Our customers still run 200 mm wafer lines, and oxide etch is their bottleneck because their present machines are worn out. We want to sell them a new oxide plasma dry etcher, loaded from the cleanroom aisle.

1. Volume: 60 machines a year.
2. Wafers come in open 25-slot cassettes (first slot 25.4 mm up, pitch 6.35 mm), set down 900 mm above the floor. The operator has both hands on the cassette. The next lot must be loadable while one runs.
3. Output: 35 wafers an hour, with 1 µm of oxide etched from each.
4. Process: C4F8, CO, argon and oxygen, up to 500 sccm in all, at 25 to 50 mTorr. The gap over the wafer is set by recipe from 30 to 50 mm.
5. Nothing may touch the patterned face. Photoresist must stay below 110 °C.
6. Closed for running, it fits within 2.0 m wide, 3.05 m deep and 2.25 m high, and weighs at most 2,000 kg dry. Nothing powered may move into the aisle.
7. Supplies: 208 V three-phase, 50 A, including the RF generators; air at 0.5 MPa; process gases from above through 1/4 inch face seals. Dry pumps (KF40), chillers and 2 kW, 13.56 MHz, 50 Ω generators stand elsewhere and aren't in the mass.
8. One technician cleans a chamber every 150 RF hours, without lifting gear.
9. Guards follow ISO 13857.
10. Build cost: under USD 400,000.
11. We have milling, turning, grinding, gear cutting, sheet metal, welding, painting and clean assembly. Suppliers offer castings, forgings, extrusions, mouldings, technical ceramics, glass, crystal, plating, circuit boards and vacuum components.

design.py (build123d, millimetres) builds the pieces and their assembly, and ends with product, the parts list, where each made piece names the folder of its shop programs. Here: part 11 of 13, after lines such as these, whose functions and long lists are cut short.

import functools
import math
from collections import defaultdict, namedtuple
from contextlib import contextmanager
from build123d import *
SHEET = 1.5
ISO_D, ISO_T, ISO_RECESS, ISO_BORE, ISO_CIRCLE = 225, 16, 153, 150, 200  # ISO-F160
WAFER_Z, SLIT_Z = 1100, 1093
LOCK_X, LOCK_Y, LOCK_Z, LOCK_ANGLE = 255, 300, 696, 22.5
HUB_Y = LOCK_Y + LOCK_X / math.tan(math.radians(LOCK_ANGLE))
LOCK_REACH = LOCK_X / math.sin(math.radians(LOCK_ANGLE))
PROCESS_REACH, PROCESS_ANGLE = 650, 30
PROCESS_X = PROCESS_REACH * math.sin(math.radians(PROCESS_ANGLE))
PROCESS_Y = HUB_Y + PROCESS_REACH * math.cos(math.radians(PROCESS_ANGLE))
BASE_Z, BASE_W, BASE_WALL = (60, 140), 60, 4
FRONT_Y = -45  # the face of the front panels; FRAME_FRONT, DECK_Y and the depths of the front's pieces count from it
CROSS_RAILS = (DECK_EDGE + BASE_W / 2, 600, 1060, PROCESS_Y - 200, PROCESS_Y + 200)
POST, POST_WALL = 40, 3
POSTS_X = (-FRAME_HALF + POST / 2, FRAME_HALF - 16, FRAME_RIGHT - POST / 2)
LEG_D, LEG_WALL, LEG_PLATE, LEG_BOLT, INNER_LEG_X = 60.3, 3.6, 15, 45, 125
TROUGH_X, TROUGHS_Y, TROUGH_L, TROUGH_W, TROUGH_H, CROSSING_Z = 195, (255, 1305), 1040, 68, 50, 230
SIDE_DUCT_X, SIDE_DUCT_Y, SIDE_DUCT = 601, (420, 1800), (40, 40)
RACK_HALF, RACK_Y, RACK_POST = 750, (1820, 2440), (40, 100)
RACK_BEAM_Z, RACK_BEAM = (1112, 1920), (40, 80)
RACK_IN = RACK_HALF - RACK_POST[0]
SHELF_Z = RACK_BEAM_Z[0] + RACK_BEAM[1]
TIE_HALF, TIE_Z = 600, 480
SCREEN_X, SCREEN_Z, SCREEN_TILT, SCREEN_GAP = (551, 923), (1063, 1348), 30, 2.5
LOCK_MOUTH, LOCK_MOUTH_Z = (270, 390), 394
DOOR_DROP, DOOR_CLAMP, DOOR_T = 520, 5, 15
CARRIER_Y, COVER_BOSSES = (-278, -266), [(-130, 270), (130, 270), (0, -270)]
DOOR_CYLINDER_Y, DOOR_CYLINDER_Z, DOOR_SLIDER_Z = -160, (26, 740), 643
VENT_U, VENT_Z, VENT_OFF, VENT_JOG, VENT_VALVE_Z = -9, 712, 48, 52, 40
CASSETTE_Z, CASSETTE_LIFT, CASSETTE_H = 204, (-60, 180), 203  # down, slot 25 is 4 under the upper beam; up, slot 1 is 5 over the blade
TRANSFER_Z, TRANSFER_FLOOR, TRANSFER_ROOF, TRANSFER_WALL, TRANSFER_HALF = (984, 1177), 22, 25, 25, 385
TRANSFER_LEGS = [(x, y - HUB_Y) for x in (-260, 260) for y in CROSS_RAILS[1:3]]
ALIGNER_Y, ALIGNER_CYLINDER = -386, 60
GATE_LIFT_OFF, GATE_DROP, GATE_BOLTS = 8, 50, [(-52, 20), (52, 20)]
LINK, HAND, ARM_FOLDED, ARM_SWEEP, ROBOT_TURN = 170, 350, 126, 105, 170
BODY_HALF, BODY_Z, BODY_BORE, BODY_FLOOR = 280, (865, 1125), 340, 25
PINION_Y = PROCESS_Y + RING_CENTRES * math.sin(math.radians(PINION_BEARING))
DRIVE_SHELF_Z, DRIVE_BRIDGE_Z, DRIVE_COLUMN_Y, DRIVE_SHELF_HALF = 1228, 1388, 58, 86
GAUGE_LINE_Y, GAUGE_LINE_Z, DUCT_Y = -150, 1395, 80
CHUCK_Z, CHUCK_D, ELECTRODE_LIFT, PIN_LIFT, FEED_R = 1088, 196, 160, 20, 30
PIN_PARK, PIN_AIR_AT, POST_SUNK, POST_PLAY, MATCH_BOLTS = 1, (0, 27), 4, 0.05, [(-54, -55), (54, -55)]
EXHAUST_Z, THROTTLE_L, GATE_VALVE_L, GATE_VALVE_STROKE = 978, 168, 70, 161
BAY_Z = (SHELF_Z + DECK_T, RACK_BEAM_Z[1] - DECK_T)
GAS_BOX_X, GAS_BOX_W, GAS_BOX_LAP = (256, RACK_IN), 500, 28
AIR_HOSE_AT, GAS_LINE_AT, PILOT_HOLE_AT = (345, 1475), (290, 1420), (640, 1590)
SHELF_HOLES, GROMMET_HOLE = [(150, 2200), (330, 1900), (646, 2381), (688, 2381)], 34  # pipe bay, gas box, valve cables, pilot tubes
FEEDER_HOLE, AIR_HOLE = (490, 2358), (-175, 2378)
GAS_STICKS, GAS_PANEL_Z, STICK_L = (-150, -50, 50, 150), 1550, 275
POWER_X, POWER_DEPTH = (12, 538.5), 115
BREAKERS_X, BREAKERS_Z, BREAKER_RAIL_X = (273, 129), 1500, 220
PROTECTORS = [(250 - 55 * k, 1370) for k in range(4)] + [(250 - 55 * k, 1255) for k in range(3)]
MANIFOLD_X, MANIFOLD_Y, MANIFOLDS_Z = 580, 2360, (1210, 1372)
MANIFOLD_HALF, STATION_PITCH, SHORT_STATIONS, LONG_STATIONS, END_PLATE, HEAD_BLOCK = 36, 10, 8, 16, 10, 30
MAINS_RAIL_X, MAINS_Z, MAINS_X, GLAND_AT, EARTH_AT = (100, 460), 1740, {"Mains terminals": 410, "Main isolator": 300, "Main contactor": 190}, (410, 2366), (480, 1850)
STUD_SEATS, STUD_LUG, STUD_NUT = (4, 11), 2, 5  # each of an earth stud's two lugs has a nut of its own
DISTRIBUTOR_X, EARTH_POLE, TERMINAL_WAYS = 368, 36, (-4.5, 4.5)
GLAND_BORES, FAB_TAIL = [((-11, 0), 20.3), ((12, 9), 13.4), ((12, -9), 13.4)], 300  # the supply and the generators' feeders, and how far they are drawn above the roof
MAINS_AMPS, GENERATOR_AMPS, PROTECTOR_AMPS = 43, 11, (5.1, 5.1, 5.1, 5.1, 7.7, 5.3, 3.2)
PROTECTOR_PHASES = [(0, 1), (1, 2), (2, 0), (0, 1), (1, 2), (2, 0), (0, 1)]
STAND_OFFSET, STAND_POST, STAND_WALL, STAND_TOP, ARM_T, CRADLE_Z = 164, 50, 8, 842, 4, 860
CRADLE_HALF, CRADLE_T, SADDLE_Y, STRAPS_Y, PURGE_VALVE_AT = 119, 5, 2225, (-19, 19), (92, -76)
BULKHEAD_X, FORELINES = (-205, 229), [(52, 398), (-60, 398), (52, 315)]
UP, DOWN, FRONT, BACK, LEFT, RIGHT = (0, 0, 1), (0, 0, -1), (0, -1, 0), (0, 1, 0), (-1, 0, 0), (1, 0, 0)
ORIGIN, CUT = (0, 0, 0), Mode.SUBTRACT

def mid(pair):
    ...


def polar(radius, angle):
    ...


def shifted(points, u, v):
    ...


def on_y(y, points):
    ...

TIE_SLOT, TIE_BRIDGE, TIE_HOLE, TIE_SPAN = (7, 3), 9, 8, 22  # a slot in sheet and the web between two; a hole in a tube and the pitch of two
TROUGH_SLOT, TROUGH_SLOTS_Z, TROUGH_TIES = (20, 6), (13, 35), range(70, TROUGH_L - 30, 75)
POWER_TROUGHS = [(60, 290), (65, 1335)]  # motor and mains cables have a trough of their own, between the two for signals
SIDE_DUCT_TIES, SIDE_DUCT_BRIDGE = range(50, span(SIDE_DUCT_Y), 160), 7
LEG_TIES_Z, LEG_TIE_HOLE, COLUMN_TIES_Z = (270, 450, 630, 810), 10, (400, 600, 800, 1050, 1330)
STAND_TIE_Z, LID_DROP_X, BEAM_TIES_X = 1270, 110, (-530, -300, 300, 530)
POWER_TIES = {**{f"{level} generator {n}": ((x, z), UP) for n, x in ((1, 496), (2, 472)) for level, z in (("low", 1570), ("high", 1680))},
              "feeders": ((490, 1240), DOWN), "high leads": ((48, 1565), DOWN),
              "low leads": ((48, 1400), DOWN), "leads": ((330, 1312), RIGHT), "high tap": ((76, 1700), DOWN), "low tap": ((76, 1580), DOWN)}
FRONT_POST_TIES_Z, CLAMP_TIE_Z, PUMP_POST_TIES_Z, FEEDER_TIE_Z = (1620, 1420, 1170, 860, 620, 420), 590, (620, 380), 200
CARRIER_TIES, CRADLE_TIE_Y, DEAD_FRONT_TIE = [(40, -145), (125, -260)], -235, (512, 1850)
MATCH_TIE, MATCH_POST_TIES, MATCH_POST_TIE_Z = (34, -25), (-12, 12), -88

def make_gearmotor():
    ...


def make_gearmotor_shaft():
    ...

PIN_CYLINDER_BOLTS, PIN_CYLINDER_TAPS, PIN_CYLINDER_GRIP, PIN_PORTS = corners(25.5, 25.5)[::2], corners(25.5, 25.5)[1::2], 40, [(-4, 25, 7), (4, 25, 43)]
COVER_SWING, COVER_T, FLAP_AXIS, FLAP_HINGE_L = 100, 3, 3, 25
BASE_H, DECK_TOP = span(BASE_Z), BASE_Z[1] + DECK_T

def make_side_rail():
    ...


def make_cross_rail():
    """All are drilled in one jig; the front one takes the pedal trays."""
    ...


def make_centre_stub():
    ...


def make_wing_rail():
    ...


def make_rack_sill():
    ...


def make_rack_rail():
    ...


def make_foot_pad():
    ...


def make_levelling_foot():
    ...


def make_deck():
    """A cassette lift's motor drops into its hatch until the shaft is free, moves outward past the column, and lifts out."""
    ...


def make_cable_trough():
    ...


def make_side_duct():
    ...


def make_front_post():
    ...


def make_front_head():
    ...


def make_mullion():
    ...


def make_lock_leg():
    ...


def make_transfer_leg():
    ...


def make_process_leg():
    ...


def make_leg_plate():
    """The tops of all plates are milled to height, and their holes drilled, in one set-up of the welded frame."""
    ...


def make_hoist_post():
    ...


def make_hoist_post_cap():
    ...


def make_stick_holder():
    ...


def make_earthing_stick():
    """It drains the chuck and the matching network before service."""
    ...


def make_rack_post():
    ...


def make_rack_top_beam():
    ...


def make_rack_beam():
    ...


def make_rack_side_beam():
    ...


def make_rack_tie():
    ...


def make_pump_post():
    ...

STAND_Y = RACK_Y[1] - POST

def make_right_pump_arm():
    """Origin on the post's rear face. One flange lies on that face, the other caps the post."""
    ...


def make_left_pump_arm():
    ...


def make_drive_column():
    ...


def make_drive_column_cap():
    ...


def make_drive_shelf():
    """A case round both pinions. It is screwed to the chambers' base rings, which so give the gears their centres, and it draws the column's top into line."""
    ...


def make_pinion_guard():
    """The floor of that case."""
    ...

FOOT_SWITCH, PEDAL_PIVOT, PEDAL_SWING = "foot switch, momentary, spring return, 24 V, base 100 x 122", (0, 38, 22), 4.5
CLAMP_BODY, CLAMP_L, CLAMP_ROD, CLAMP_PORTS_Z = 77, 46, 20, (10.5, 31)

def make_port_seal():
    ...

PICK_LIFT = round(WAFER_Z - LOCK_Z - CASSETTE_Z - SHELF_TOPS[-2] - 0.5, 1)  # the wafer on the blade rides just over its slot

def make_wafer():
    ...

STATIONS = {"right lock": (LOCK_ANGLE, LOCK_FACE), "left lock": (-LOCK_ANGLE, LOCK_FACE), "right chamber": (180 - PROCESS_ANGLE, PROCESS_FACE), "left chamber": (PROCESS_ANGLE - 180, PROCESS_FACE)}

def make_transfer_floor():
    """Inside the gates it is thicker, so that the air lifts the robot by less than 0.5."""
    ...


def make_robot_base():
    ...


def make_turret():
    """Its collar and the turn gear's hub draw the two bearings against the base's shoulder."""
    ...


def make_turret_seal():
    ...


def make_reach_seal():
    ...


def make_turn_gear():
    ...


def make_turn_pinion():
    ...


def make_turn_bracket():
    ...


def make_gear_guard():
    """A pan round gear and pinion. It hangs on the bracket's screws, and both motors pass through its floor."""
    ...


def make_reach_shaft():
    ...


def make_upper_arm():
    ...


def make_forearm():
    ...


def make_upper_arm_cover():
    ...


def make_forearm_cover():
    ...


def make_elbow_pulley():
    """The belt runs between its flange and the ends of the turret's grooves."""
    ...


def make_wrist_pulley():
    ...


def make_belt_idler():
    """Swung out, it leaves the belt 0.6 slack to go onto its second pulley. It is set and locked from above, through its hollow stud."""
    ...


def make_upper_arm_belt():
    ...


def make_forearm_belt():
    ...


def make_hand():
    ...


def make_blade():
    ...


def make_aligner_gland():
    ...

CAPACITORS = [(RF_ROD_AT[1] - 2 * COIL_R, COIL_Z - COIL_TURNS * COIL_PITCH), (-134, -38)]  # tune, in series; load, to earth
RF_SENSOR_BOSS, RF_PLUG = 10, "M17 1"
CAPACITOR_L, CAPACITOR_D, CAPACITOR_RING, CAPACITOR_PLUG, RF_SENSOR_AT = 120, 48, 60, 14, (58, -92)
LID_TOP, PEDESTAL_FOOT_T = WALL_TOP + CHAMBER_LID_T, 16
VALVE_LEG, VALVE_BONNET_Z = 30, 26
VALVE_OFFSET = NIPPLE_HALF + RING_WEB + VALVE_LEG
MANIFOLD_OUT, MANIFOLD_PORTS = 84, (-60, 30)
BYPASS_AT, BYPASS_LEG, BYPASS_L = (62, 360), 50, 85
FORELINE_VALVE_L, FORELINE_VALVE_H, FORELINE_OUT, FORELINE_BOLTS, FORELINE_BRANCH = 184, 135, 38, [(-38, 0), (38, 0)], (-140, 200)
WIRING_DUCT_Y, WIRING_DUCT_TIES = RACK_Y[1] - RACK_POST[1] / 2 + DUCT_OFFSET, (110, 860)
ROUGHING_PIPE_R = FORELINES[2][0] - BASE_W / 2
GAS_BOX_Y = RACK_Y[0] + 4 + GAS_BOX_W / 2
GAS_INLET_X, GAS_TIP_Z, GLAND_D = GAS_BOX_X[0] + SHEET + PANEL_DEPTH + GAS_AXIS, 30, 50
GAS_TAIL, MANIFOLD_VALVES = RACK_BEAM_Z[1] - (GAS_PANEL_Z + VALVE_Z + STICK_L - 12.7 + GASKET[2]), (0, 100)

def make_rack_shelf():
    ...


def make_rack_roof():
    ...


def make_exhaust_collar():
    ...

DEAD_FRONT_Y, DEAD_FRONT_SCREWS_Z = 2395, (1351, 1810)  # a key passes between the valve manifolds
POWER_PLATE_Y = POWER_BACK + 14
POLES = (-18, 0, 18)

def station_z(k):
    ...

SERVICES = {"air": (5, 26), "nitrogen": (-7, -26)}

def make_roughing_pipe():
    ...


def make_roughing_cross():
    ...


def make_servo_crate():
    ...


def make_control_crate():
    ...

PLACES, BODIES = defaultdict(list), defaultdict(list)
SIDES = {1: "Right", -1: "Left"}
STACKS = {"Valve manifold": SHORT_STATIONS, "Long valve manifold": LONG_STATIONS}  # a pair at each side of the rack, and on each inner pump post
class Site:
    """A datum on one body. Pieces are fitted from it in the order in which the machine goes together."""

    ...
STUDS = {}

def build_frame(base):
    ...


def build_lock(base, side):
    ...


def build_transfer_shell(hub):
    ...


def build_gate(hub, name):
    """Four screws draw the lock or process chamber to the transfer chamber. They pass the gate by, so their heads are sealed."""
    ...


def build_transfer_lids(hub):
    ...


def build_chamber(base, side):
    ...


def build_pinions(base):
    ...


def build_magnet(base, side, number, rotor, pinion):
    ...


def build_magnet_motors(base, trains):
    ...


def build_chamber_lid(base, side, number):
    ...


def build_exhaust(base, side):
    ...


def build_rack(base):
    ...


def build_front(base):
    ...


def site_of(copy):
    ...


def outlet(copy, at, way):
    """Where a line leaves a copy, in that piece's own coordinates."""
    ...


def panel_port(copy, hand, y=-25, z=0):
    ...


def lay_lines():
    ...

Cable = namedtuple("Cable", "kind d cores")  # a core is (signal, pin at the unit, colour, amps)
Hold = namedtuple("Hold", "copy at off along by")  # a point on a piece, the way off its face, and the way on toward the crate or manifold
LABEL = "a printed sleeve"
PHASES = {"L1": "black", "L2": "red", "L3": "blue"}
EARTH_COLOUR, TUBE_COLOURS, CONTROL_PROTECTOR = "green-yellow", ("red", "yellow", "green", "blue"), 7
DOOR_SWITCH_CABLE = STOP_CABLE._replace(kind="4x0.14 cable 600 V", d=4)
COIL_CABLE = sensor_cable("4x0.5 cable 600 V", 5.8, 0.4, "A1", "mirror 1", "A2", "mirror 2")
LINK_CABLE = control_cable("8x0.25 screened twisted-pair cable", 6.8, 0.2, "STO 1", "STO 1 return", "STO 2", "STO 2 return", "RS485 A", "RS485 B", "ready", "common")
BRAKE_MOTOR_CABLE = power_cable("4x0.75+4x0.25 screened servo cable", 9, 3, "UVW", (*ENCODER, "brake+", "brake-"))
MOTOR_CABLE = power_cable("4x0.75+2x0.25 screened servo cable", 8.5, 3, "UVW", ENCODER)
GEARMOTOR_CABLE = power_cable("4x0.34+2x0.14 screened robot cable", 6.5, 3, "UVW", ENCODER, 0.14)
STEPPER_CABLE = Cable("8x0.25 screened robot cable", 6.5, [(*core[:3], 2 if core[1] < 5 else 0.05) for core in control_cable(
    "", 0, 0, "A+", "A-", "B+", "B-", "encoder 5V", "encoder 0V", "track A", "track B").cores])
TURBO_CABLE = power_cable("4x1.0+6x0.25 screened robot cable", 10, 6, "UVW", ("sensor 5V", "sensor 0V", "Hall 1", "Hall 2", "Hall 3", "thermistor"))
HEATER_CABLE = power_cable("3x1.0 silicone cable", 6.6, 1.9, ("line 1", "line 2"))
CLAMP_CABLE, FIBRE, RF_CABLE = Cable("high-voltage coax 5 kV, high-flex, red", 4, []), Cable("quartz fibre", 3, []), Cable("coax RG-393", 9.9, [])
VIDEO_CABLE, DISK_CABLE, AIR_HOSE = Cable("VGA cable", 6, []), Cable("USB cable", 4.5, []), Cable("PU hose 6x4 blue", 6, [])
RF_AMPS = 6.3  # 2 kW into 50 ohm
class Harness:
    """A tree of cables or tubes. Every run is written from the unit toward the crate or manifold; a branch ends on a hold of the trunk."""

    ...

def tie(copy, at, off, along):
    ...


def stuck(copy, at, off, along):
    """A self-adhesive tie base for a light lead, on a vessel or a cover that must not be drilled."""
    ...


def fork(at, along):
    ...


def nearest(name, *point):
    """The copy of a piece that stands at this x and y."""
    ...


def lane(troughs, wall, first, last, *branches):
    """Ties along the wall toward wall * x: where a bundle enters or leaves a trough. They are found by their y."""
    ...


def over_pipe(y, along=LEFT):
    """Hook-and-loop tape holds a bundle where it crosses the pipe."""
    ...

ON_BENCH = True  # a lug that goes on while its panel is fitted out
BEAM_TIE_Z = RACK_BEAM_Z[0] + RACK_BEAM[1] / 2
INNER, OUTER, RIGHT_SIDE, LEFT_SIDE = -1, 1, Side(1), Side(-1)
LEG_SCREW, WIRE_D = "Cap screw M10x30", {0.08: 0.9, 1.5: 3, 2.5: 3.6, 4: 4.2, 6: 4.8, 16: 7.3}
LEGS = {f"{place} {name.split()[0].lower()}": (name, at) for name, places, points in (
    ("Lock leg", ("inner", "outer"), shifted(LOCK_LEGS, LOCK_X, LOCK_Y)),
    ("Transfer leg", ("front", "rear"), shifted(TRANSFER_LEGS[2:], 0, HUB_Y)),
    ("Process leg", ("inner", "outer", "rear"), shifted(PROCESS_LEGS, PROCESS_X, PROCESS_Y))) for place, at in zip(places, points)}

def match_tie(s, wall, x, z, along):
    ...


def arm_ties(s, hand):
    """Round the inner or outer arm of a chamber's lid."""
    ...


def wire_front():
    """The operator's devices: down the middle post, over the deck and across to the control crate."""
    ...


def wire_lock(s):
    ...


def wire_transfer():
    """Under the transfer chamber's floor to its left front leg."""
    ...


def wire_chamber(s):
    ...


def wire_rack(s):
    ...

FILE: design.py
def wire_motors():
    """One screened cable for each motor carries its phases, encoder and brake."""
    def motor(h, cable, role, plug, *stops, **words):
        h.branch(cable, h.crate("Servo", role), plug, *stops, **words)

    def to_drives(h, ending, *stops):
        h.run(*stops, ending)
        h.fan_out(ending, *(end for end in h.ends if end.startswith("Servo")))

    h, trough = Harness("Cassette motors"), lane(POWER_TROUGHS, 1, 360, 735, 660)
    for s in (RIGHT_SIDE, LEFT_SIDE):
        leg = s.leg("front transfer", FRONT, 450, 270)
        motor(h, BRAKE_MOTOR_CABLE, f"{s.name} lift", h.plug(f"Lift motor-{2 * s.n - 1}"), (60 + 35 * s.sign, 232, 162), (65, 290, 165), trough[360])
        motor(h, GEARMOTOR_CABLE, f"{s.name} pivot", h.plug(f"Gearmotor-{s.n + 2}"), s(330, 470, 320), s(420, 480, 450), s(350, 535, 590), leg[0])
        h.run(*leg, s(180, 560, 210), *[(20, 560, 210)] * (s.sign < 0), (65, 605, 198), trough[660])
    motor(h, STEPPER_CABLE, "aligner", h.plug("Stepper-1"), (-110, 545, 680), *LEFT_SIDE.leg("front transfer", FRONT, 630, 450))
    to_drives(h, fork((140, 835, 245), RIGHT), *trough.values(), (72, 795, 205))

    # The reach motor turns with the robot: its cable hangs on the axis and takes the turn as twist
    h, deck = Harness("Robot motors"), RIGHT_SIDE.deck("robot")
    motor(h, GEARMOTOR_CABLE, "reach", h.plug("Gearmotor-1", "end"), (0, HUB_Y, 300), deck)
    pipe_side = stuck("Roughing pipe-1", (FORELINES[2][0] - ROUGHING_PIPE_R, 1040, FORELINES[2][1]), LEFT, DOWN)
    motor(h, GEARMOTOR_CABLE, "turn", h.plug("Gearmotor-2", "end"), pipe_side, deck)
    to_drives(h, fork((490, 970, 590), DOWN), deck, (2, 1185, 185), (60, 1220, 235), (200, 1200, 290), *RIGHT_SIDE.leg("rear transfer", BACK, 450, 630), (380, 1070, 730))

    h, trough = Harness("Chamber motors"), lane(POWER_TROUGHS, 1, 1630, 1185)
    column = [tie("Drive column-1", (0, PINION_Y + DRIVE_COLUMN_Y + BASE_W / 2, z), BACK, DOWN) for z in COLUMN_TIES_Z[::-1]]
    h.run(column[0], (0, 1785, 1220), *column[1:], (20, 1775, 260), (75, 1725, 195), trough[1630])
    for s in (RIGHT_SIDE, LEFT_SIDE):
        motor(h, MOTOR_CABLE, f"{s.name} magnet", h.plug(f"Magnet motor-{s.n}", keyed=LABEL), s(60, 1835, 1530), column[0])
        motor(h, STEPPER_CABLE, f"{s.name} throttle", h.plug(f"Stepper-{s.n + 1}", exit=list(s(*LEFT)), keyed=LABEL), column[3])
        motor(h, BRAKE_MOTOR_CABLE, f"{s.name} electrode", h.plug(f"Lift motor-{2 * s.n}"), s(555, 1560, 300), s(450, 1720, 330),
              s.tie(nearest("Process leg", s.sign * PROCESS_X, CROSS_RAILS[4]), (PROCESS_X, CROSS_RAILS[4] + LEG_D / 2, LEG_TIES_Z[1]), BACK, UP), s(160, 1770, 560), column[4])
    to_drives(h, fork((390, 880, 620), DOWN), trough[1630], trough[1405], trough[1185], (78, 1115, 205), (140, 1068, 265), *RIGHT_SIDE.leg("rear transfer", LEFT, 450, 630), (225, 1020, 710), (300, 935, 745))

    h = Harness("Crate link")
    h.branch(LINK_CABLE, h.crate("Control", "link"), h.crate("Servo", "link"), over_pipe(860), "Control crate-1 link")


def wire_rf(s):
    h, n = Harness(f"{s.hand} RF feed"), s.n
    sensor, tune, load = f"RF sensor-{n}", f"Vacuum capacitor-{2 * n - 1}", f"Vacuum capacitor-{2 * n}"
    jack, inlet = h.on(sensor, RF_PLUG, (0, -18, 0), FRONT, exit=list(DOWN)), h.on(f"RF inlet-{n}", RF_PLUG, (0, 0, -18), DOWN)
    wall = [s.tie(nearest("Cable trough", s.sign * TROUGH_X, TROUGHS_Y[1]), (TROUGH_X - TROUGH_W / 2, y, DECK_TOP + mid(TROUGH_SLOTS_Z)), LEFT, BACK) for y in (1900, 1975)]
    h.cable(RF_CABLE, jack, inlet, amps=RF_AMPS)
    h.run(jack, s(120, PROCESS_Y - s.sign * 40, 290), wall[0], slack=40)
    h.run(*wall, *[(50, 2140, 250), (-50, 2235, 262)] * (s.sign > 0), inlet)

    def ring(copy, angle, heading):
        return copy, (*polar(CAPACITOR_D / 2, angle), CAPACITOR_RING), (*polar(1, heading), 0)

    for name, ends, amps in (("tune", [(sensor, (0, 24, 0), BACK), ring(tune, 75, 75)], 25), ("load", [(sensor, (0, 21, 15), UP), ring(load, 33, 0)], 25),
                             ("return", [(load, (0, 0, CAPACITOR_L), UP), (f"Match case-{n}", (-40, 2, CAPACITORS[1][0]), BACK)], 25)):
        h = Harness(f"{s.hand} {name} strap", after=sensor)
        first, second = (h.on(copy, "solder", at, out) for copy, at, out in ends)
        h.wire(f"{s.name} RF {name}", (first, 1), (second, 1), 6, "white PTFE", amps)
        h.run(first, second, dressed=True)


def plate_tie(name):
    (x, z), along = POWER_TIES[name]
    return tie("Power plate-1", (x, POWER_PLATE_Y, z), BACK, along)


def in_case(depth, *points):
    return on_y(POWER_PLATE_Y + depth, points)


def clamps(h, copy, way, depth=28, shift=0, role="", earth=False):
    """The three poles in the upper (1) or lower (-1) face of a unit on a rail, or a terminal block's earth; each wire has a clamp of its own."""
    half = 30 if "terminals" in copy else 41
    role = f"{'top' if way > 0 else 'bottom'} {role}".strip()
    return h.on(copy, "ferrule", (way * half, depth, (EARTH_POLE if earth else 0) + shift), (way, 0, 0), UP, role, pitch=POLES[2])

def wire_power_case():
    """Behind the dead front. The taps to the protectors are under a metre long, and stay in the case (IEC 60204-1, 7.2.8)."""
    def three_phase(h, first, second, mm2, amps, stage):
        for pin, (phase, colour) in enumerate(PHASES.items(), 1):
            h.wire(f"{phase} {stage}", (first, pin), (second, pin), mm2, colour, amps)

    def through_gland(h, k, mm2, amps, stage, strip):
        """A fixed cable of the fab's, which goes on above the roof to its ceiling tray. It is pulled in, and then stripped."""
        (x, y), d = shifted([GLAND_BORES[k][0]], *GLAND_AT)[0], GLAND_BORES[k][1]
        far = h.end(f"{stage} cable", None, "open", (x, y, RACK_BEAM_Z[1] + FAB_TAIL), DOWN, fitted_in_place=True)
        cores = [[f"{phase} {stage}", str(pin), str(pin), colour, amps] for pin, (phase, colour) in enumerate(PHASES.items(), 1)]
        h.cable(Cable(f"4x{mm2} cable 600 V", d, []), strip, far, cores=cores + [["PE", "4", "4", EARTH_COLOUR, 0]])
        gland = Hold("Mains gland-1", (x, y, RACK_BEAM_Z[1] + 9), ORIGIN, UP, "gland")
        h.run(gland, far)
        return gland

    case = functools.partial(Harness, after="Mains terminals-2")
    inlet, isolator, contactor, block = "Mains terminals-1", "Main isolator-1", "Main contactor-1", "Mains terminals-2"
    h = Harness("Mains supply", after="Mains gland-1")
    strip = h.end("jacket", None, "strip", (GLAND_AT[0] + GLAND_BORES[0][0][0], GLAND_AT[1], 1880), UP)
    lines, earth = clamps(h, inlet, 1), clamps(h, inlet, 1, role="earth", earth=True)
    three_phase(h, lines, strip, 16, MAINS_AMPS, "supply")
    h.wire("PE", (earth, 1), (strip, 4), 16, EARTH_COLOUR)
    h.run(lines, strip, cover="sleeve")
    h.run(strip, through_gland(h, 0, 16, MAINS_AMPS, "supply", strip))
    h.run(earth, *in_case(28, (360, 1822)), strip)  # with slack, so that it lets go last
    for name, stage, (first, a), (second, b), z in (("Isolator feed", "supply", (inlet, -1), (isolator, -1), 1645), ("Contactor feed", "isolated", (isolator, 1), (contactor, 1), 1840),
                                                    ("Distributor feed", "switched", (contactor, -1), (block, 1), 1620)):
        h = case(name)
        ends = clamps(h, first, a), clamps(h, second, b)
        three_phase(h, *ends, 16, MAINS_AMPS, stage)
        h.run(ends[0], *in_case(28, *((h.ends[end]["at"][0], z) for end in ends)), ends[1], dressed=True, cover="sleeve")

    h = case("Main earth")
    ends = clamps(h, inlet, 1, 10, earth=True), lug(h, "main", LEFT)
    h.wire("PE", (ends[0], 1), (ends[1], 1), 16, EARTH_COLOUR)
    h.run(ends[0], *in_case(10, (MAINS_X["Mains terminals"] - EARTH_POLE, EARTH_AT[1])), ends[1], dressed=True)
    h = case("Distributor earth")
    ends = clamps(h, inlet, -1, earth=True), clamps(h, block, 1, earth=True)
    h.wire("PE", (ends[0], 1), (ends[1], 1), 16, EARTH_COLOUR)
    h.run(ends[0], *in_case(46, (350, 1630)), ends[1])

    for n, x in enumerate(BREAKERS_X, 1):
        feed, h, stage = case(f"RF breaker {n} feed"), Harness(f"Generator {n} feeder", after="Mains gland-1"), f"generator {n}"
        ends = clamps(feed, block, 1, 10, TERMINAL_WAYS[2 - n]), feed.on(f"RF breaker-{n}", "ferrule", (0, 12, 65), UP, LEFT, pitch=25)
        three_phase(feed, *ends, 6, GENERATOR_AMPS, "switched")
        feed.run(ends[0], *in_case(10, (feed.ends[ends[0]]["at"][0], 1595 + 15 * n), (x, 1595 + 15 * n)), ends[1], dressed=True)
        lines = h.on(f"RF breaker-{n}", "ferrule", (0, 56 - 14 * n, -65), DOWN, LEFT, pitch=25)
        strip, earth = h.end(f"jacket {n}", None, "strip", *in_case(56 - 14 * n, (395, 1412)), RIGHT), clamps(h, block, -1, 28, TERMINAL_WAYS[n - 1], f"earth {n}", True)
        three_phase(h, lines, strip, 6, GENERATOR_AMPS, stage)
        h.wire("PE", (earth, 1), (strip, 4), 6, EARTH_COLOUR)
        h.run(lines, *in_case(56 - 14 * n, (x, 1412)), strip, dressed=True)
        h.run(earth, strip, slack=25)
        h.run(strip, plate_tie(f"low {stage}"), plate_tie(f"high {stage}"), *in_case(54 - 16 * n, (470 - 10 * n, 1800)), through_gland(h, n, 6, GENERATOR_AMPS, stage, strip))

    h, taken = case("Protector feeds"), defaultdict(int)
    ways = {f"{phase}{k}": site_of(block).point((-30, depth, pole + shift)) for phase, pole in zip("ABC", POLES)
            for k, (depth, shift) in enumerate((depth, shift) for depth in (10, 28) for shift in TERMINAL_WAYS)}
    source, split = h.on(block, "ferrule", (-30, 19, 0), LEFT, UP, pins=ways), fork(*in_case(14, (DISTRIBUTOR_X - 50, 1420)), LEFT)
    h.run(source, *in_case(14, (DISTRIBUTOR_X, 1420)), split, dressed=True)
    tap = case("Control supply tap")  # ahead of the contactor, so that the 24 V that pulls it in is there first
    for n, (x, z) in enumerate(PROTECTORS, 1):
        owner = tap if n == CONTROL_PROTECTOR else h
        top = owner.on(f"Circuit protector-{n}", "ferrule", (0, 14, 26), UP, RIGHT, pitch=16)
        for pin, k in enumerate(PROTECTOR_PHASES[n - 1], 1):
            phase, colour = list(PHASES.items())[k]
            if owner is tap:
                tap.wire(f"{phase} isolated", (clamps(tap, contactor, 1, 10), k + 1), (top, pin), 2.5, "yellow", PROTECTOR_AMPS[n - 1])
            else:
                h.wire(f"{phase} switched", (source, f"{'ABC'[k]}{taken[k]}"), (top, pin), 2.5, colour, PROTECTOR_AMPS[n - 1])
                taken[k] += 1
        if owner is tap:
            tap.run(clamps(tap, contactor, 1, 10), *in_case(10, (MAINS_X["Main contactor"], 1815), (76, 1815)), plate_tie("high tap"), plate_tie("low tap"),
                    *in_case(14, (76, 1540), (76, 1460), (60, 1430), (60, z + 48), (x, z + 48)), top, dressed=True)
        else:
            h.run(split, *in_case(14, *[(290, 1420), (290, z + 48)] * (n > 4), (x, z + 50 - 2 * (n > 4))), top, dressed=True)


def site_way(copy, way):
    """A way of the machine's, in a piece's own coordinates."""
    return Site(site_of(copy).place.inverse()).way(way)


def wire_feeders():
    """From the protectors down the rear post's duct and along the power trough to both crates; from the control crate back to heaters and turbo pumps."""
    h, s = Harness("Feeders", after="Wiring duct-1"), RIGHT_SIDE
    trough, leaving = lane(POWER_TROUGHS, -1, 2005, 1035, 1555, 1110), plate_tie("feeders")
    duct = [Hold("Wiring duct-1", (RACK_IN - SIDE_DUCT_BRIDGE, WIRING_DUCT_Y, BASE_Z[1] + z), LEFT, DOWN, "lane") for z in WIRING_DUCT_TIES[::-1]]
    h.run(leaving, (*FEEDER_HOLE, SHELF_Z), (540, 2360, 1115), (660, 2378, 1085), *duct, (660, 2375, 178), s.outer_post(FEEDER_TIE_Z), (320, 2215, 210), (140, 2140, 212), (68, 2085, 200), trough[2005])
    ending = fork((-70, 915, 250), LEFT)
    h.run(*trough.values(), (50, 972, 200), (5, 922, 240), ending)
    servo = h.crate("Servo", "supply")
    h.run(trough[1035], (120, 935, 220), servo)
    roots = {role: h.crate("Control", role) for role in ("supply", "standby", "contactor", "power door", "heaters", "right turbo", "left turbo")}
    h.fan_out(ending, *roots.values())

    for k, (crate, numbers, d, z) in enumerate(((servo, (1, 2, 3, 4), 12, 1325), (roots["supply"], (5, 6), 9, 1305), (roots["standby"], (7,), 7.1, 1290))):
        strip, cores = h.end(f"jacket {k + 1}", None, "strip", *in_case(36, (390, z)), RIGHT), []
        for n in numbers:
            x, level = PROTECTORS[n - 1]
            load = h.on(f"Circuit protector-{n}", "ferrule", (0, 22, -26), DOWN, RIGHT, pitch=16)
            h.run(load, *in_case(22, (x, level - 46)), *in_case(36, *[(290, level - 46), (310, z)][n < 5:]), strip, dressed=True)
            for pin in (1, 2):
                cores.append([f"circuit {n} line {pin}", *[str(len(cores) + 1)] * 2, "yellow" if n == CONTROL_PROTECTOR else "black", PROTECTOR_AMPS[n - 1]])
                h.wire(cores[-1][0], (load, pin), (strip, len(cores)), 1.5, *cores[-1][3:])
        earth = clamps(h, "Mains terminals-2", -1, *((10, TERMINAL_WAYS[k]) if k < 2 else (19, 0)), f"earth {k + 1}", True)
        h.wire("PE", (earth, 1), (strip, len(cores) + 1), 1.5, EARTH_COLOUR)
        h.run(earth, (*h.ends[earth]["at"][:2], 1380), *in_case(36, (345, z)), strip, dressed=True)
        h.cable(Cable(f"{len(cores) + 1}x1.5 cable 600 V", d, []), strip, crate, cores=cores + [["PE", *[str(len(cores) + 1)] * 2, EARTH_COLOUR, 0]])
        h.run(strip, leaving)
    leads = [plate_tie(name) for name in ("high leads", "low leads", "leads")]
    h.run(leads[0], *in_case(20, (48, 1520)), leads[1], *in_case(7, (48, 1345), (95, 1314)), leads[2], leaving)
    h.branch(COIL_CABLE, roots["contactor"], h.on("Main contactor-1", "ferrule", (0, 28, 27), UP, RIGHT, pitch=8), leads[0])
    h.branch(DOOR_SWITCH_CABLE, roots["power door"], h.on("Power door switch-1", "JST PH 4", (0, 0, -36), DOWN, BACK), *in_case(6, (36, 1630)), leads[0], slack=8)  # plugged through its cut-out

    for s in (RIGHT_SIDE, LEFT_SIDE):
        rear, front = (h.on(f"Wall heater-{2 * s.n - k}", "lead", (0, 0, -24), DOWN) for k in (1, 0))
        column = s.post("Drive column", (0, PINION_Y + DRIVE_COLUMN_Y), BASE_W / 2, FRONT, *COLUMN_TIES_Z[1::-1])
        h.branch(HEATER_CABLE, roots["heaters"], rear, column[0])
        h.branch(HEATER_CABLE, roots["heaters"], front, s(420, 1255, 770), s(220, 1230, 730), *s.leg("inner process", FRONT, 630, 270), (30 + 50 * s.sign, 1240, 212), (45, 1180, 195), trough[1110])
        cradle = s.tie(f"Pump cradle-{s.n}", (PROCESS_X, STAND_Y + CRADLE_TIE_Y, CRADLE_Z - CRADLE_T), DOWN, FRONT)
        post = s.pump_post(RIGHT, PUMP_POST_TIES_Z[1])[0]
        h.branch(TURBO_CABLE, roots[f"{s.name} turbo"], h.plug(f"Turbo pump-{s.n}", exit=list(DOWN)), s(PROCESS_X, 2312, 865), s(PROCESS_X, 2245, 832), cradle)
        h.run(cradle, s(322, 2072, 750), s(255, 2235, 580), post)  # a bow for the pump's slide
        h.run(post, s(205, 2320, 260), s(150, 2240, 202), (55 + 30 * s.sign, 2205, 200), (45, 2120, 180), trough[2005])
    h.run(*column, trough[1555])


def valve_end(h, name, number, k, hand):
    """The port of a manifold's valve, toward hand * x."""
    return h.on(f"{name}-{number}", "fitting", (hand * (MANIFOLD_HALF + 2), 14, station_z(k)), (hand, 0, 0), role=f"valve {k + 1}")


def pilot_tube(k):
    return Cable(f"PU hose 4x2.5 {TUBE_COLOURS[k % len(TUBE_COLOURS)]}", 4, [])


def pipe_pilot_air(s):
    """Sixteen tubes: down the legs, along the side duct, up the rack's front post, and under the shelf to the valves."""
    h, n, (short, long) = Harness(f"{s.hand} pilot air"), s.n, STACKS
    ports = [valve_end(h, name, n, k, s.sign) for name in STACKS for k in range(SHORT_STATIONS)]

    def tube(copy, at, out, *stops, role="", **words):
        h.branch(pilot_tube(len(h.cables)), ports[len(h.cables)], h.on(copy, "fitting", at, out, role=role, **words), *stops)

    duct = [Hold(f"Side duct-{n}", s(SIDE_DUCT_X + 5, SIDE_DUCT_Y[0] + y, DECK_TOP + SIDE_DUCT_BRIDGE), UP, BACK, "lane") for y in SIDE_DUCT_TIES]
    post = s.post("Rack post", (RACK_HALF - RACK_POST[0] / 2, RACK_Y[0] + RACK_POST[1] / 2), RACK_POST[0] / 2, LEFT, 360, 660, 960)
    grommet, upper = s.fork((*SHELF_HOLES[3], SHELF_Z), UP), s.fork((*SHELF_HOLES[3], 1340), UP)
    h.run(duct[0], duct[1], duct[6], duct[-1], s(606, 1805, 165), s(640, 1865, 215), *post, s.shelf("front tubes"), s.shelf("rear tubes"), s(688, 2345, 1150), grommet, upper)
    h.fan_out(grommet, *ports[:SHORT_STATIONS])
    h.fan_out(upper, *ports[SHORT_STATIONS:])

    # The load door. The clamp's tubes roll in a U between the carrier and the front post.
    leg = s.leg("outer lock", RIGHT, 630, 270)
    h.run(*leg, s(520, 290, 200), duct[0])
    carrier = [s.tie(f"{s.hand} door carrier-1", (LOCK_X + x, LOCK_Y + CARRIER_Y[1], LOCK_Z + LOCK_MOUTH_Z + z), BACK, DOWN) for x, z in CARRIER_TIES]
    fixed = s.front_post(LEFT, 0, CLAMP_TIE_Z)[1]
    h.run(*carrier, s(385, 42, 550), s(492, 25, 435), fixed, cover="spiral")
    h.run(fixed, s(530, 70, 690), leg[0])
    for role, y, z in zip(("out", "in"), (-12, 12), CLAMP_PORTS_Z):
        tube(f"Door cylinder-{n}", (30, y, DOOR_CYLINDER_Z[0] + 20), DOWN, leg[0], role=role)
        tube(f"Clamp cylinder-{n}", (0, -CLAMP_BODY / 2 - 7, z), FRONT, carrier[0], role=role, after=f"Clamp cylinder-{n}")

    # Gates, vacuum valves and aligner
    front, rear = (s.leg(f"{place} transfer", RIGHT, 810, 270) for place in ("front", "rear"))
    h.run(*front, s.deck("lock air"), s(575, 560, 198), duct[1])
    h.run(*rear, s(370, 1080, 178), s.deck("gate air"), s(572, 1135, 192), s(600, 1250, 195), duct[6])
    floor = [s.stuck("Transfer floor-1", (x, y, TRANSFER_Z[0]), DOWN, RIGHT) for x, y in ((140, 585), (200, 990))]
    h.run(floor[1], s(290, 1015, 910), rear[0])
    for role, x, z in (("out", -6, -25), ("in", 6, -100)):
        tube(f"Gate cylinder-{n}", (x, 35, z), BACK, s(230, 548, 985 + z), s(295, 575, 870), front[0], role=role)
        tube(f"Gate cylinder-{n + 2}", (x, 35, z), BACK, s(125, 1070, 975 + z), floor[1], role=role)
    tube(f"Vent valve-{n}", (74, 0, VENT_OFF), RIGHT, front[1])
    tube(f"Roughing valve-{n + 1}", (0, 0, 160), UP, s(210, 655, 750), s(285, 640, 700), front[1])
    x, y, z = PIN_PORTS[-n]
    tube("Pin cylinder-1", (x + 4.5 * s.sign, y, z), s(*RIGHT), floor[0], s(250, 552, 930), s(295, 572, 875), front[0])
    if s.sign > 0:
        tube("Roughing valve-1", (0, 0, 160), UP, front[1])
    else:
        tube("Transfer vent valve-1", (0, 0, 94), UP, s(305, 960, 850), rear[0])

    # The process chamber
    leg = s.leg("outer process", RIGHT, 810, 270)
    h.run(*leg, s(590, 1335, 200), duct[6])
    wall = s.stuck(f"{s.hand} chamber body-1", (PROCESS_X + BODY_HALF, 1407 + s.sign * 75, 990), RIGHT, DOWN)
    tube(f"Gauge valve-{n}", (48, 96, MANIFOLD_OUT), RIGHT, wall, s(610, 1310, 850), leg[0])
    arm, beam = arm_ties(s, OUTER), s.tie("Rack beam-1", (BEAM_TIES_X[-1], RACK_Y[0], BEAM_TIE_Z + TIE_SPAN / 2), FRONT, RIGHT)
    tube(f"Air valve-{n}", (48 - VALVE_OFFSET, 0, GAUGE_LINE_Z - LID_TOP + VALVE_BONNET_Z + 34), RIGHT, s(440, 1420, 1455), s(455, 1540, 1440), *arm)
    h.run(arm[1], s(505, 1715, 1452), s(548, 1785, 1450), s(540, 1792, 1365), s(475, 1800, 1215), beam)
    h.run(beam, s(615, 1795, 1118), s.stuck("Rack beam-1", (640, RACK_Y[0] + RACK_BEAM[0] / 2, RACK_BEAM_Z[0]), DOWN, BACK), s(650, 1890, 1112), s.shelf("front tubes"))
    moving = match_tie(s, 1, MATCH_POST_TIES[1], MATCH_POST_TIE_Z, DOWN)
    h.run(moving, s(362, 1378, 398), s(368, 1295, 250), s.deck("pin air"), cover="spiral")
    h.run(s.deck("pin air"), s(430, 1600, 165), s(585, 1660, 198), duct[-1])
    for role, (x, y, z) in zip(("out", "in"), PIN_PORTS):
        tube(f"Pin cylinder-{n + 1}", (x, y, z - 4.5), DOWN, s(353, PROCESS_Y - s.sign * x, 620), moving, role=role, after=f"Pin cylinder-{n + 1}")

    # The gas box
    h = Harness(f"{s.hand} gas pilot air")
    wall = s.stuck(f"{s.hand} gas box-1", (500, GAS_BOX_Y + GAS_BOX_W / 2 - SHEET, 1620), FRONT, RIGHT)
    row, hole = [s.fork((420, GAS_BOX_Y + y + 50, 1625), BACK) for y in GAS_STICKS[1:3]], s.fork((PILOT_HOLE_AT[0], MANIFOLD_Y, PILOT_HOLE_AT[1] + 4), BACK)
    h.run(*row, wall, s(600, 2285, 1600), hole)
    actuators = [(nearest("Gas valve", s.sign * GAS_INLET_X, GAS_BOX_Y + y), "", (0, 0, 72), [hold]) for y, hold in zip(GAS_STICKS, (row[0], *row, wall))]
    actuators += [(f"Gas manifold-{n}", role, (-30, y, 58), [s(420, GAS_BOX_Y + 170, 1455), s(440, 2300, 1570), wall]) for role, y in zip(("final", "purge"), MANIFOLD_VALVES)]
    for k, (copy, role, at, stops) in enumerate(actuators):
        port = valve_end(h, long, n, SHORT_STATIONS + k, s.sign)
        h.branch(pilot_tube(k), port, h.on(copy, "fitting", at, UP, role=role), *stops)
        h.run(hole, s(690 - 3 * k, 2385, 1580), port)

    # The valves round the turbo pump, from the manifold on the pump post
    h, meeting = Harness(f"{s.hand} pump pilot air"), s.fork((95, 2262, 655), BACK)
    valve, arm = f"Pump valve-{n}", s.stuck(f"Pump valve-{n}", (PROCESS_X - ISO_D / 2, 1965, 700), LEFT, BACK)
    h.run(arm, s(110, 2185, 675), meeting)
    actuators = [(f"Foreline valve-{n}", "", (0, 45 - FORELINE_VALVE_L, FORELINE_VALVE_H), UP, [s(25, 2235, 590), s(55, 2200, 650), meeting]),
                 *((valve, role, (0, y, GATE_VALVE_L / 2 - 27), DOWN, [s(250, 1890, 990 - y + 20), arm]) for role, y in (("open", 330), ("shut", 550))),
                 (valve, "bypass", (BYPASS_AT[0], BYPASS_AT[1] + BYPASS_L, GATE_VALVE_L / 2), BACK, [(s.sign * PROCESS_X + 50, 1910, 490), s(240, 1885, 600), arm])]
    for k, (copy, role, at, out, stops) in enumerate(actuators):
        port = valve_end(h, long, n + 2, 2 * k, -s.sign)
        h.branch(pilot_tube(k), port, h.on(copy, "fitting", at, out, role=role), *stops)
        h.run(meeting, port)
    h = Harness(f"{s.hand} purge pilot air")  # its bow lets the pump slide out
    port = valve_end(h, long, n + 2, LONG_STATIONS - 1, -s.sign)
    h.branch(pilot_tube(0), port, h.on(f"Purge valve-{n}", "fitting", s(-5, 0, 76), s(*LEFT)), s(115, 2362, 915), s(45, 2310, 850), s(75, 2250, 755), port, slack=40)


def pipe_air():
    """Through the filter to a regulator for each side. One outlet feeds the rack's two manifolds, the other the pump post's; in each pair a hose links the head blocks."""
    def panel_port(h, copy, hand, role, y=-25, z=0):
        return h.on(copy, "fitting", (27 * hand, y, z), (hand, 0, 0), role=role)

    def head_port(h, name, number, z, hand):
        return h.on(f"{name}-{number}", "fitting", (hand * (MANIFOLD_HALF + 2), 30, station_z(STACKS[name] - 0.5) + z), (hand, 0, 0))

    main, (short, long), (lower, upper) = Harness("Air supply"), STACKS, (8, 22)
    below, above = fork((*AIR_HOLE, SHELF_Z), UP), stuck("Air panel-1", (AIR_HOLE[0], RACK_Y[1] - SHEET, 1330), FRONT, UP)
    main.run(below, above)
    inlet, (x, z) = panel_port(main, "Air filter-1", -1, "inlet", -36, 80), SERVICES["air"]
    middle = fork((0, 2375, 950), UP)
    main.branch(AIR_HOSE, inlet, main.on("Service coupling-1", "fitting", (x, -12, z - 12), DOWN), (130, 2412, 365), (85, 2402, 335), (15, 2398, 375),
                stuck("Rack tie-1", (0, RACK_Y[1] - POST, TIE_Z), FRONT, UP), middle, below)
    main.run(above, (-190, 2415, 1560), inlet)
    for s, regulator in ((RIGHT_SIDE, "Regulator-1"), (LEFT_SIDE, "Regulator-3")):
        rack, post = (panel_port(main, regulator, -1, role, z=z) for role, z in (("rack", 6), ("post", -6)))
        for k, port in enumerate((rack, post)):
            main.run(*([below] if s.sign > 0 else [above, (-280, 2420, 1400 + 12 * k), (12 * k - 365, 2415, 1440)]), port)
        beam = s.beam(1, LEFT)
        main.branch(AIR_HOSE, rack, head_port(main, short, s.n, lower, s.sign), s(645, 2382, 1278), s(641, 2379, 1195), s(615, 2386, 1168), *beam,
                    *[stuck("Rack beam-3", (30, RACK_Y[1] - RACK_BEAM[0], 1163), FRONT, LEFT)] * (s.sign > 0), below)
        main.branch(AIR_HOSE, post, head_port(main, long, s.n + 2, upper, -s.sign), s(70, 2290, 820), middle)
        h = Harness(f"{s.hand} regulator feed")
        ends = panel_port(h, regulator, 1, "inlet"), panel_port(h, "Air filter-1", 1, s.name, -36, 80 + 6 * s.sign)
        h.branch(AIR_HOSE, ends[1], ends[0], *([(-6, 2385, 1292), stuck("Power case-1", (POWER_X[0], 2360, 1450), LEFT, UP), (-12, 2385, 1595)] if s.sign > 0 else [(-150, 2360, 1500), (-45, 2365, 1570)]), ends[1])
        for place, number, hand, (first, second), points in (("rack", s.n, s.sign, (upper, lower), [s(660, 2420, 1370), s(660, 2420, 1500)]),
                                                             ("post", s.n + 2, -s.sign, (upper, lower), [s(85, 2285, 570), s(85, 2285, 715)])):
            h = Harness(f"{s.hand} {place} manifold link")
            ends = head_port(h, short, number, first, hand), head_port(h, long, number, second, hand)
            h.branch(AIR_HOSE, ends[1], ends[0], *points, ends[1])


def lug(h, stud, way, seat=0, on_bench=False):
    """On an earth stud; the wire leaves this way of the machine's."""
    return h.on(STUDS[stud], "ring M6", (0, 0, STUD_SEATS[seat]), site_way(STUDS[stud], way), UP, **({"after": STUDS[stud]} if on_bench else {}))


def under_head(h, screw, d, way):
    """With a toothed washer; the screw's thread makes the contact."""
    return h.on(screw, f"ring M{d}", ORIGIN, site_way(screw, way), UP)

def wire_earths():
    """Each door, front panel and vacuum vessel has a bond of its own to the welded frame; a chamber lid's lies in the lid's loom. At a door it hangs in a U along the hinge."""
    def bond(name, first, second, *stops, mm2=4, after=None, **words):
        h = Harness(f"{name} bond", after)
        ends = [(under_head if "screw" in end[0] else lug)(h, *end) for end in (first, second)]
        h.wire("PE", (ends[0], 1), (ends[1], 1), mm2, f"{EARTH_COLOUR} flex")
        h.run(ends[0], *stops, ends[1], **words)

    x, top = EARTH_AT[0], BAY_Z[1] - SHEET
    bond("Power door", ("power door", DOWN, 1), ("main", UP, 1), (x - 6, 2426, 1735), (x + 16, 2419, 1705), (x + 38, 2408, 1740), tie("Dead front-1", on_y(DEAD_FRONT_Y + 2, [DEAD_FRONT_TIE])[0], BACK, UP),
         (x + 28, DEAD_FRONT_Y + 10, top - 18), (x + 14, DEAD_FRONT_Y - 1, top - 3), (x + 2, 2362, 1902), after="Mains gland-1")
    bond("Upper panel", ("Upper panel", LEFT, 1, ON_BENCH), ("panels", UP), (885, -5, 1450), (925, 10, 1410))
    bond("Middle panel", ("Middle panel", LEFT, 1), ("panels", BACK, 1), (900, 0, 1385), (915, 40, 1350))
    bond("Corner panel", ("Corner panel", DOWN, 1), ("Right front post", BACK), (695, 10, 320), (640, 65, 335))
    bond("Transfer chamber", (nearest(LEG_SCREW, -TRANSFER_LEGS[3][0], HUB_Y + TRANSFER_LEGS[3][1]), 10, LEFT), ("Left hoist post", FRONT, 1), (-335, 1085, 935), (-375, 1085, 860), mm2=6)
    for s in (RIGHT_SIDE, LEFT_SIDE):
        x = abs(POSTS_X[2 - s.n])
        bond(f"{s.hand} service door", (f"{s.hand} service door", DOWN, 1), (f"{s.hand} front post", DOWN, 1), s(x - 75, -32, 290), s(x - 50, -18, 250), s(x - 28, 0, 290))
        bond(f"{s.hand} gas door", (f"{s.hand} gas door", DOWN, 1), (f"{s.hand} rack post", BACK, 1), s(730, 1995, 1690), s(712, 1968, 1650), s(698, 1942, 1700), s(697, 1930, 1775))
        for name, leg, stud, points in (("lock", "inner lock", "lock leg", [s(85, 185, 665), s(72, 155, 615)]),
                                        ("chamber", "outer process", "hoist post", [s(492, 1290, 835), s(490, 1200, 850), s(470, 1180, 920), s(425, 1165, 938), s(386, 1156, 895)])):
            screw = nearest(LEG_SCREW, *s(LEGS[leg][1][0], LEGS[leg][1][1] + LEG_BOLT, 0)[:2])
            bond(f"{s.hand} {name}", (screw, 10, s(*LEFT)), (f"{s.hand} {stud}", UP), *points, mm2=6)


def wire_machine():
    wire_power_case()
    wire_feeders()
    wire_motors()
    wire_front()
    wire_transfer()
    for s in (RIGHT_SIDE, LEFT_SIDE):
        wire_lock(s)
        wire_chamber(s)
        wire_rack(s)
        wire_rf(s)
        pipe_pilot_air(s)
    pipe_air()
    wire_earths()


def build_machine():
    base = Site()
    hub = base * (0, HUB_Y, 0)
    build_frame(base)
    build_transfer_shell(hub)
    for side in SIDES:
        build_lock(base, side)
        build_chamber(base, side)
    for name in STATIONS:
        build_gate(hub, name)
    build_transfer_lids(hub)
    magnets = [build_magnet(base, side, number, *pinion) for number, (side, pinion) in enumerate(zip(SIDES, build_pinions(base)), 1)]
    for number, side in enumerate(SIDES, 1):
        build_chamber_lid(base, side, number)
        build_exhaust(base, side)
    build_magnet_motors(base, magnets)
    build_rack(base)
    build_front(base * (0, FRONT_Y, 0))
    lay_lines()
    wire_machine()


def mate(copy, name, at, way):
    return [copy, name, *outlet(copy, at, way)[1:]]


def chamber_flows(n):
    """Coolant through the electrode; process gas through the lid and the showerhead."""
    def inside(copy, z):
        return outlet(copy, (0, 0, z), UP)[1]

    return [{"of": "deionised water and glycol", "bar": 4, "in": inside(f"Feed tube-{3 * n - 2}", 3), "out": inside(f"Feed tube-{3 * n - 1}", 3), "bore": 5},
            {"of": "argon", "bar": 0.1, "in": inside(f"Gas inlet-{n}", 23), "out": inside(f"Showerhead-{n}", -3), "bore": 0.7}]


def reach_to(distance):
    """The shoulder's sweep that brings the wafer so far from the robot's axis."""
    return round(ARM_FOLDED - math.degrees(math.acos((distance - HAND) / (2 * LINK))), 2)


SHOW = [
    ({"right pedal": PEDAL_SWING, "right door clamp": DOOR_CLAMP, "left door clamp": DOOR_CLAMP}, 0.3),
    ({"right pedal": 0, "right door": DOOR_DROP, "left door": DOOR_DROP, "screen": SCREEN_TILT, "key cover": COVER_SWING}, 1.2),
    ({"right cassette lift": CASSETTE_LIFT[0], "left cassette lift": CASSETTE_LIFT[0]}, 0.5),
    ({"right cassette lift": PICK_LIFT, "left cassette lift": CASSETTE_LIFT[1]}, 0.8),
    ({"right cassette pivot": LOCK_ANGLE, "left cassette pivot": LOCK_ANGLE}, 0.4),
    ({"right door": 0, "left door": 0, "screen": 0, "key cover": 0}, 1),
    ({"right door clamp": 0, "left door clamp": 0, "robot turn": LOCK_ANGLE, "right lock gate clamp": GATE_LIFT_OFF}, 0.3),
    ({"right lock gate": GATE_DROP, "right pump valve": GATE_VALVE_STROKE, "left pump valve": GATE_VALVE_STROKE, "right throttle": 90, "left throttle": 90}, 0.4),
    ({"robot reach": reach_to(LOCK_REACH)}, 0.7),
    ({"robot reach": 0}, 0.7),
    ({"right lock gate": 0, "robot turn": 0}, 0.3),
    ({"right lock gate clamp": 0, "robot reach": reach_to(-ALIGNER_Y)}, 0.4),
    ({"aligner lift": WAFER_Z - CHUCK_Z, "aligner spin": 360}, 0.5),
    ({"aligner lift": 0}, 0.2),
    ({"robot reach": 0, "right chamber gate clamp": GATE_LIFT_OFF}, 0.4),
    ({"robot turn": 180 - PROCESS_ANGLE, "right chamber gate": GATE_DROP}, 0.8),
    ({"robot reach": reach_to(PROCESS_REACH)}, 0.7),
    ({"right pins": WAFER_Z - CHUCK_Z + PIN_PARK, "left pins": PIN_LIFT}, 0.3),
    ({"right pins": 0, "left pins": 0}, 0.3),
    ({"robot reach": 0}, 0.7),
    ({"right chamber gate": 0, "right electrode": ELECTRODE_LIFT, "left electrode": ELECTRODE_LIFT}, 0.8),
    ({"right chamber gate clamp": 0, "right throttle": 25, "left throttle": 25}, 0.2),
    ({"right magnet": 360, "left magnet": 360, "right turbo": 3600, "left turbo": 3600}, 2),
    ({"right electrode": 0, "left electrode": 0, "robot turn": PROCESS_ANGLE - 180, "left chamber gate clamp": GATE_LIFT_OFF, "left lock gate clamp": GATE_LIFT_OFF}, 1),
    ({"left chamber gate": GATE_DROP}, 0.3),
    ({"left chamber gate": 0, "robot turn": -LOCK_ANGLE, "left lock gate": GATE_DROP}, 0.8),
]

if __name__ == "__main__":
    build_machine()
    assembly = Compound(children=[
        *[place * make_rack_sill() for place in PLACES["Rack sill"]],  # Rack sill
        *[place * make_rack_rail() for place in PLACES["Rack rail"]],  # Rack rail
        *[place * make_side_rail() for place in PLACES["Side rail"]],  # Side rail
        *[place * make_cross_rail() for place in PLACES["Cross rail"]],  # Cross rail
        *[place * make_centre_stub() for place in PLACES["Centre stub"]],  # Centre stub
        *[place * make_wing_rail() for place in PLACES["Wing rail"]],  # Wing rail
        *[place * make_foot_pad() for place in PLACES["Foot pad"]],  # Foot pad
        *[place * make_levelling_foot() for place in PLACES["Levelling foot"]],  # Levelling foot
        *[place * make_deck() for place in PLACES["Deck"]],  # Deck
        *[place * make_cable_trough() for place in PLACES["Cable trough"]],  # Cable trough
        *[place * make_front_post() for place in PLACES["Front post"]],  # Front post
        *[place * make_front_head() for place in PLACES["Front head"]],  # Front head
        *[place * make_mullion() for place in PLACES["Mullion"]],  # Mullion
        *[place * make_lock_leg() for place in PLACES["Lock leg"]],  # Lock leg
        *[place * make_leg_plate() for place in PLACES["Leg plate"]],  # Leg plate
        *[place * make_transfer_leg() for place in PLACES["Transfer leg"]],  # Transfer leg
        *[place * make_process_leg() for place in PLACES["Process leg"]],  # Process leg
        *[place * make_hoist_post() for place in PLACES["Hoist post"]],  # Hoist post
        *[place * make_hoist_post_cap() for place in PLACES["Hoist post cap"]],  # Hoist post cap
        *[place * make_stick_holder() for place in PLACES["Stick holder"]],  # Stick holder
        *[place * make_drive_column() for place in PLACES["Drive column"]],  # Drive column
        *[place * make_drive_column_cap() for place in PLACES["Drive column cap"]],  # Drive column cap
        *[place * make_drive_shelf() for place in PLACES["Drive shelf"]],  # Drive shelf
        *[place * make_pinion_guard() for place in PLACES["Pinion guard"]],  # Pinion guard
        *[place * make_roughing_pipe() for place in PLACES["Roughing pipe"]],  # Roughing pipe
        *[place * make_roughing_cross() for place in PLACES["Roughing cross"]],  # Roughing cross
        *[place * make_servo_crate() for place in PLACES["Servo crate"]],  # Servo crate
        *[place * make_control_crate() for place in PLACES["Control crate"]],  # Control crate
        *[place * make_rack_post() for place in PLACES["Rack post"]],  # Rack post
        *[place * make_rack_side_beam() for place in PLACES["Rack side beam"]],  # Rack side beam
        *[place * make_rack_top_beam() for place in PLACES["Rack top beam"]],  # Rack top beam
        *[place * make_rack_beam() for place in PLACES["Rack beam"]],  # Rack beam
        *[place * make_rack_shelf() for place in PLACES["Rack shelf"]],  # Rack shelf
        *[place * make_rack_roof() for place in PLACES["Rack roof"]],  # Rack roof
        *[place * make_exhaust_collar() for place in PLACES["Exhaust collar"]],  # Exhaust collar
        *[place * make_pump_post() for place in PLACES["Pump post"]],  # Pump post
        *[place * make_right_pump_arm() for place in PLACES["Right pump arm"]],  # Right pump arm
        *[place * make_left_pump_arm() for place in PLACES["Left pump arm"]],  # Left pump arm
        *[place * make_rack_tie() for place in PLACES["Rack tie"]],  # Rack tie
        *[place * make_side_duct() for place in PLACES["Side duct"]],  # Side duct
        *[place * make_earthing_stick() for place in PLACES["Earthing stick"]],  # Earthing stick
        *[place * make_transfer_floor() for place in PLACES["Transfer floor"]],  # Transfer floor
        *[place * make_robot_base() for place in PLACES["Robot base"]],  # Robot base
        *[place * make_turret() for place in PLACES["Turret"]],  # Turret
        *[place * make_turret_seal() for place in PLACES["Turret seal"]],  # Turret seal
        *[place * make_port_seal() for place in PLACES["Port seal"]],  # Port seal
        *[place * make_reach_seal() for place in PLACES["Reach seal"]],  # Reach seal
        *[place * make_reach_shaft() for place in PLACES["Reach shaft"]],  # Reach shaft
        *[place * make_turn_gear() for place in PLACES["Turn gear"]],  # Turn gear
        *[place * make_gearmotor() for place in PLACES["Gearmotor"]],  # Gearmotor
        *[place * make_gearmotor_shaft() for place in PLACES["Gearmotor shaft"]],  # Gearmotor shaft
        *[place * make_turn_bracket() for place in PLACES["Turn bracket"]],  # Turn bracket
        *[place * make_turn_pinion() for place in PLACES["Turn pinion"]],  # Turn pinion
        *[place * make_gear_guard() for place in PLACES["Gear guard"]],  # Gear guard
        *[place * make_upper_arm() for place in PLACES["Upper arm"]],  # Upper arm
        *[place * make_elbow_pulley() for place in PLACES["Elbow pulley"]],  # Elbow pulley
        *[place * make_upper_arm_belt() for place in PLACES["Upper arm belt"]],  # Upper arm belt
        *[place * make_belt_idler() for place in PLACES["Belt idler"]],  # Belt idler
        *[place * make_upper_arm_cover() for place in PLACES["Upper arm cover"]],  # Upper arm cover
        *[place * make_forearm() for place in PLACES["Forearm"]],  # Forearm
        *[place * make_wrist_pulley() for place in PLACES["Wrist pulley"]],  # Wrist pulley
        *[place * make_forearm_belt() for place in PLACES["Forearm belt"]],  # Forearm belt
        *[place * make_forearm_cover() for place in PLACES["Forearm cover"]],  # Forearm cover
        *[place * make_hand() for place in PLACES["Hand"]],  # Hand
        *[place * make_blade() for place in PLACES["Blade"]],  # Blade
        *[place * make_wafer() for place in PLACES["Wafer"]],  # Wafer
        *[place * make_aligner_gland() for place in PLACES["Aligner gland"]],  # Aligner gland
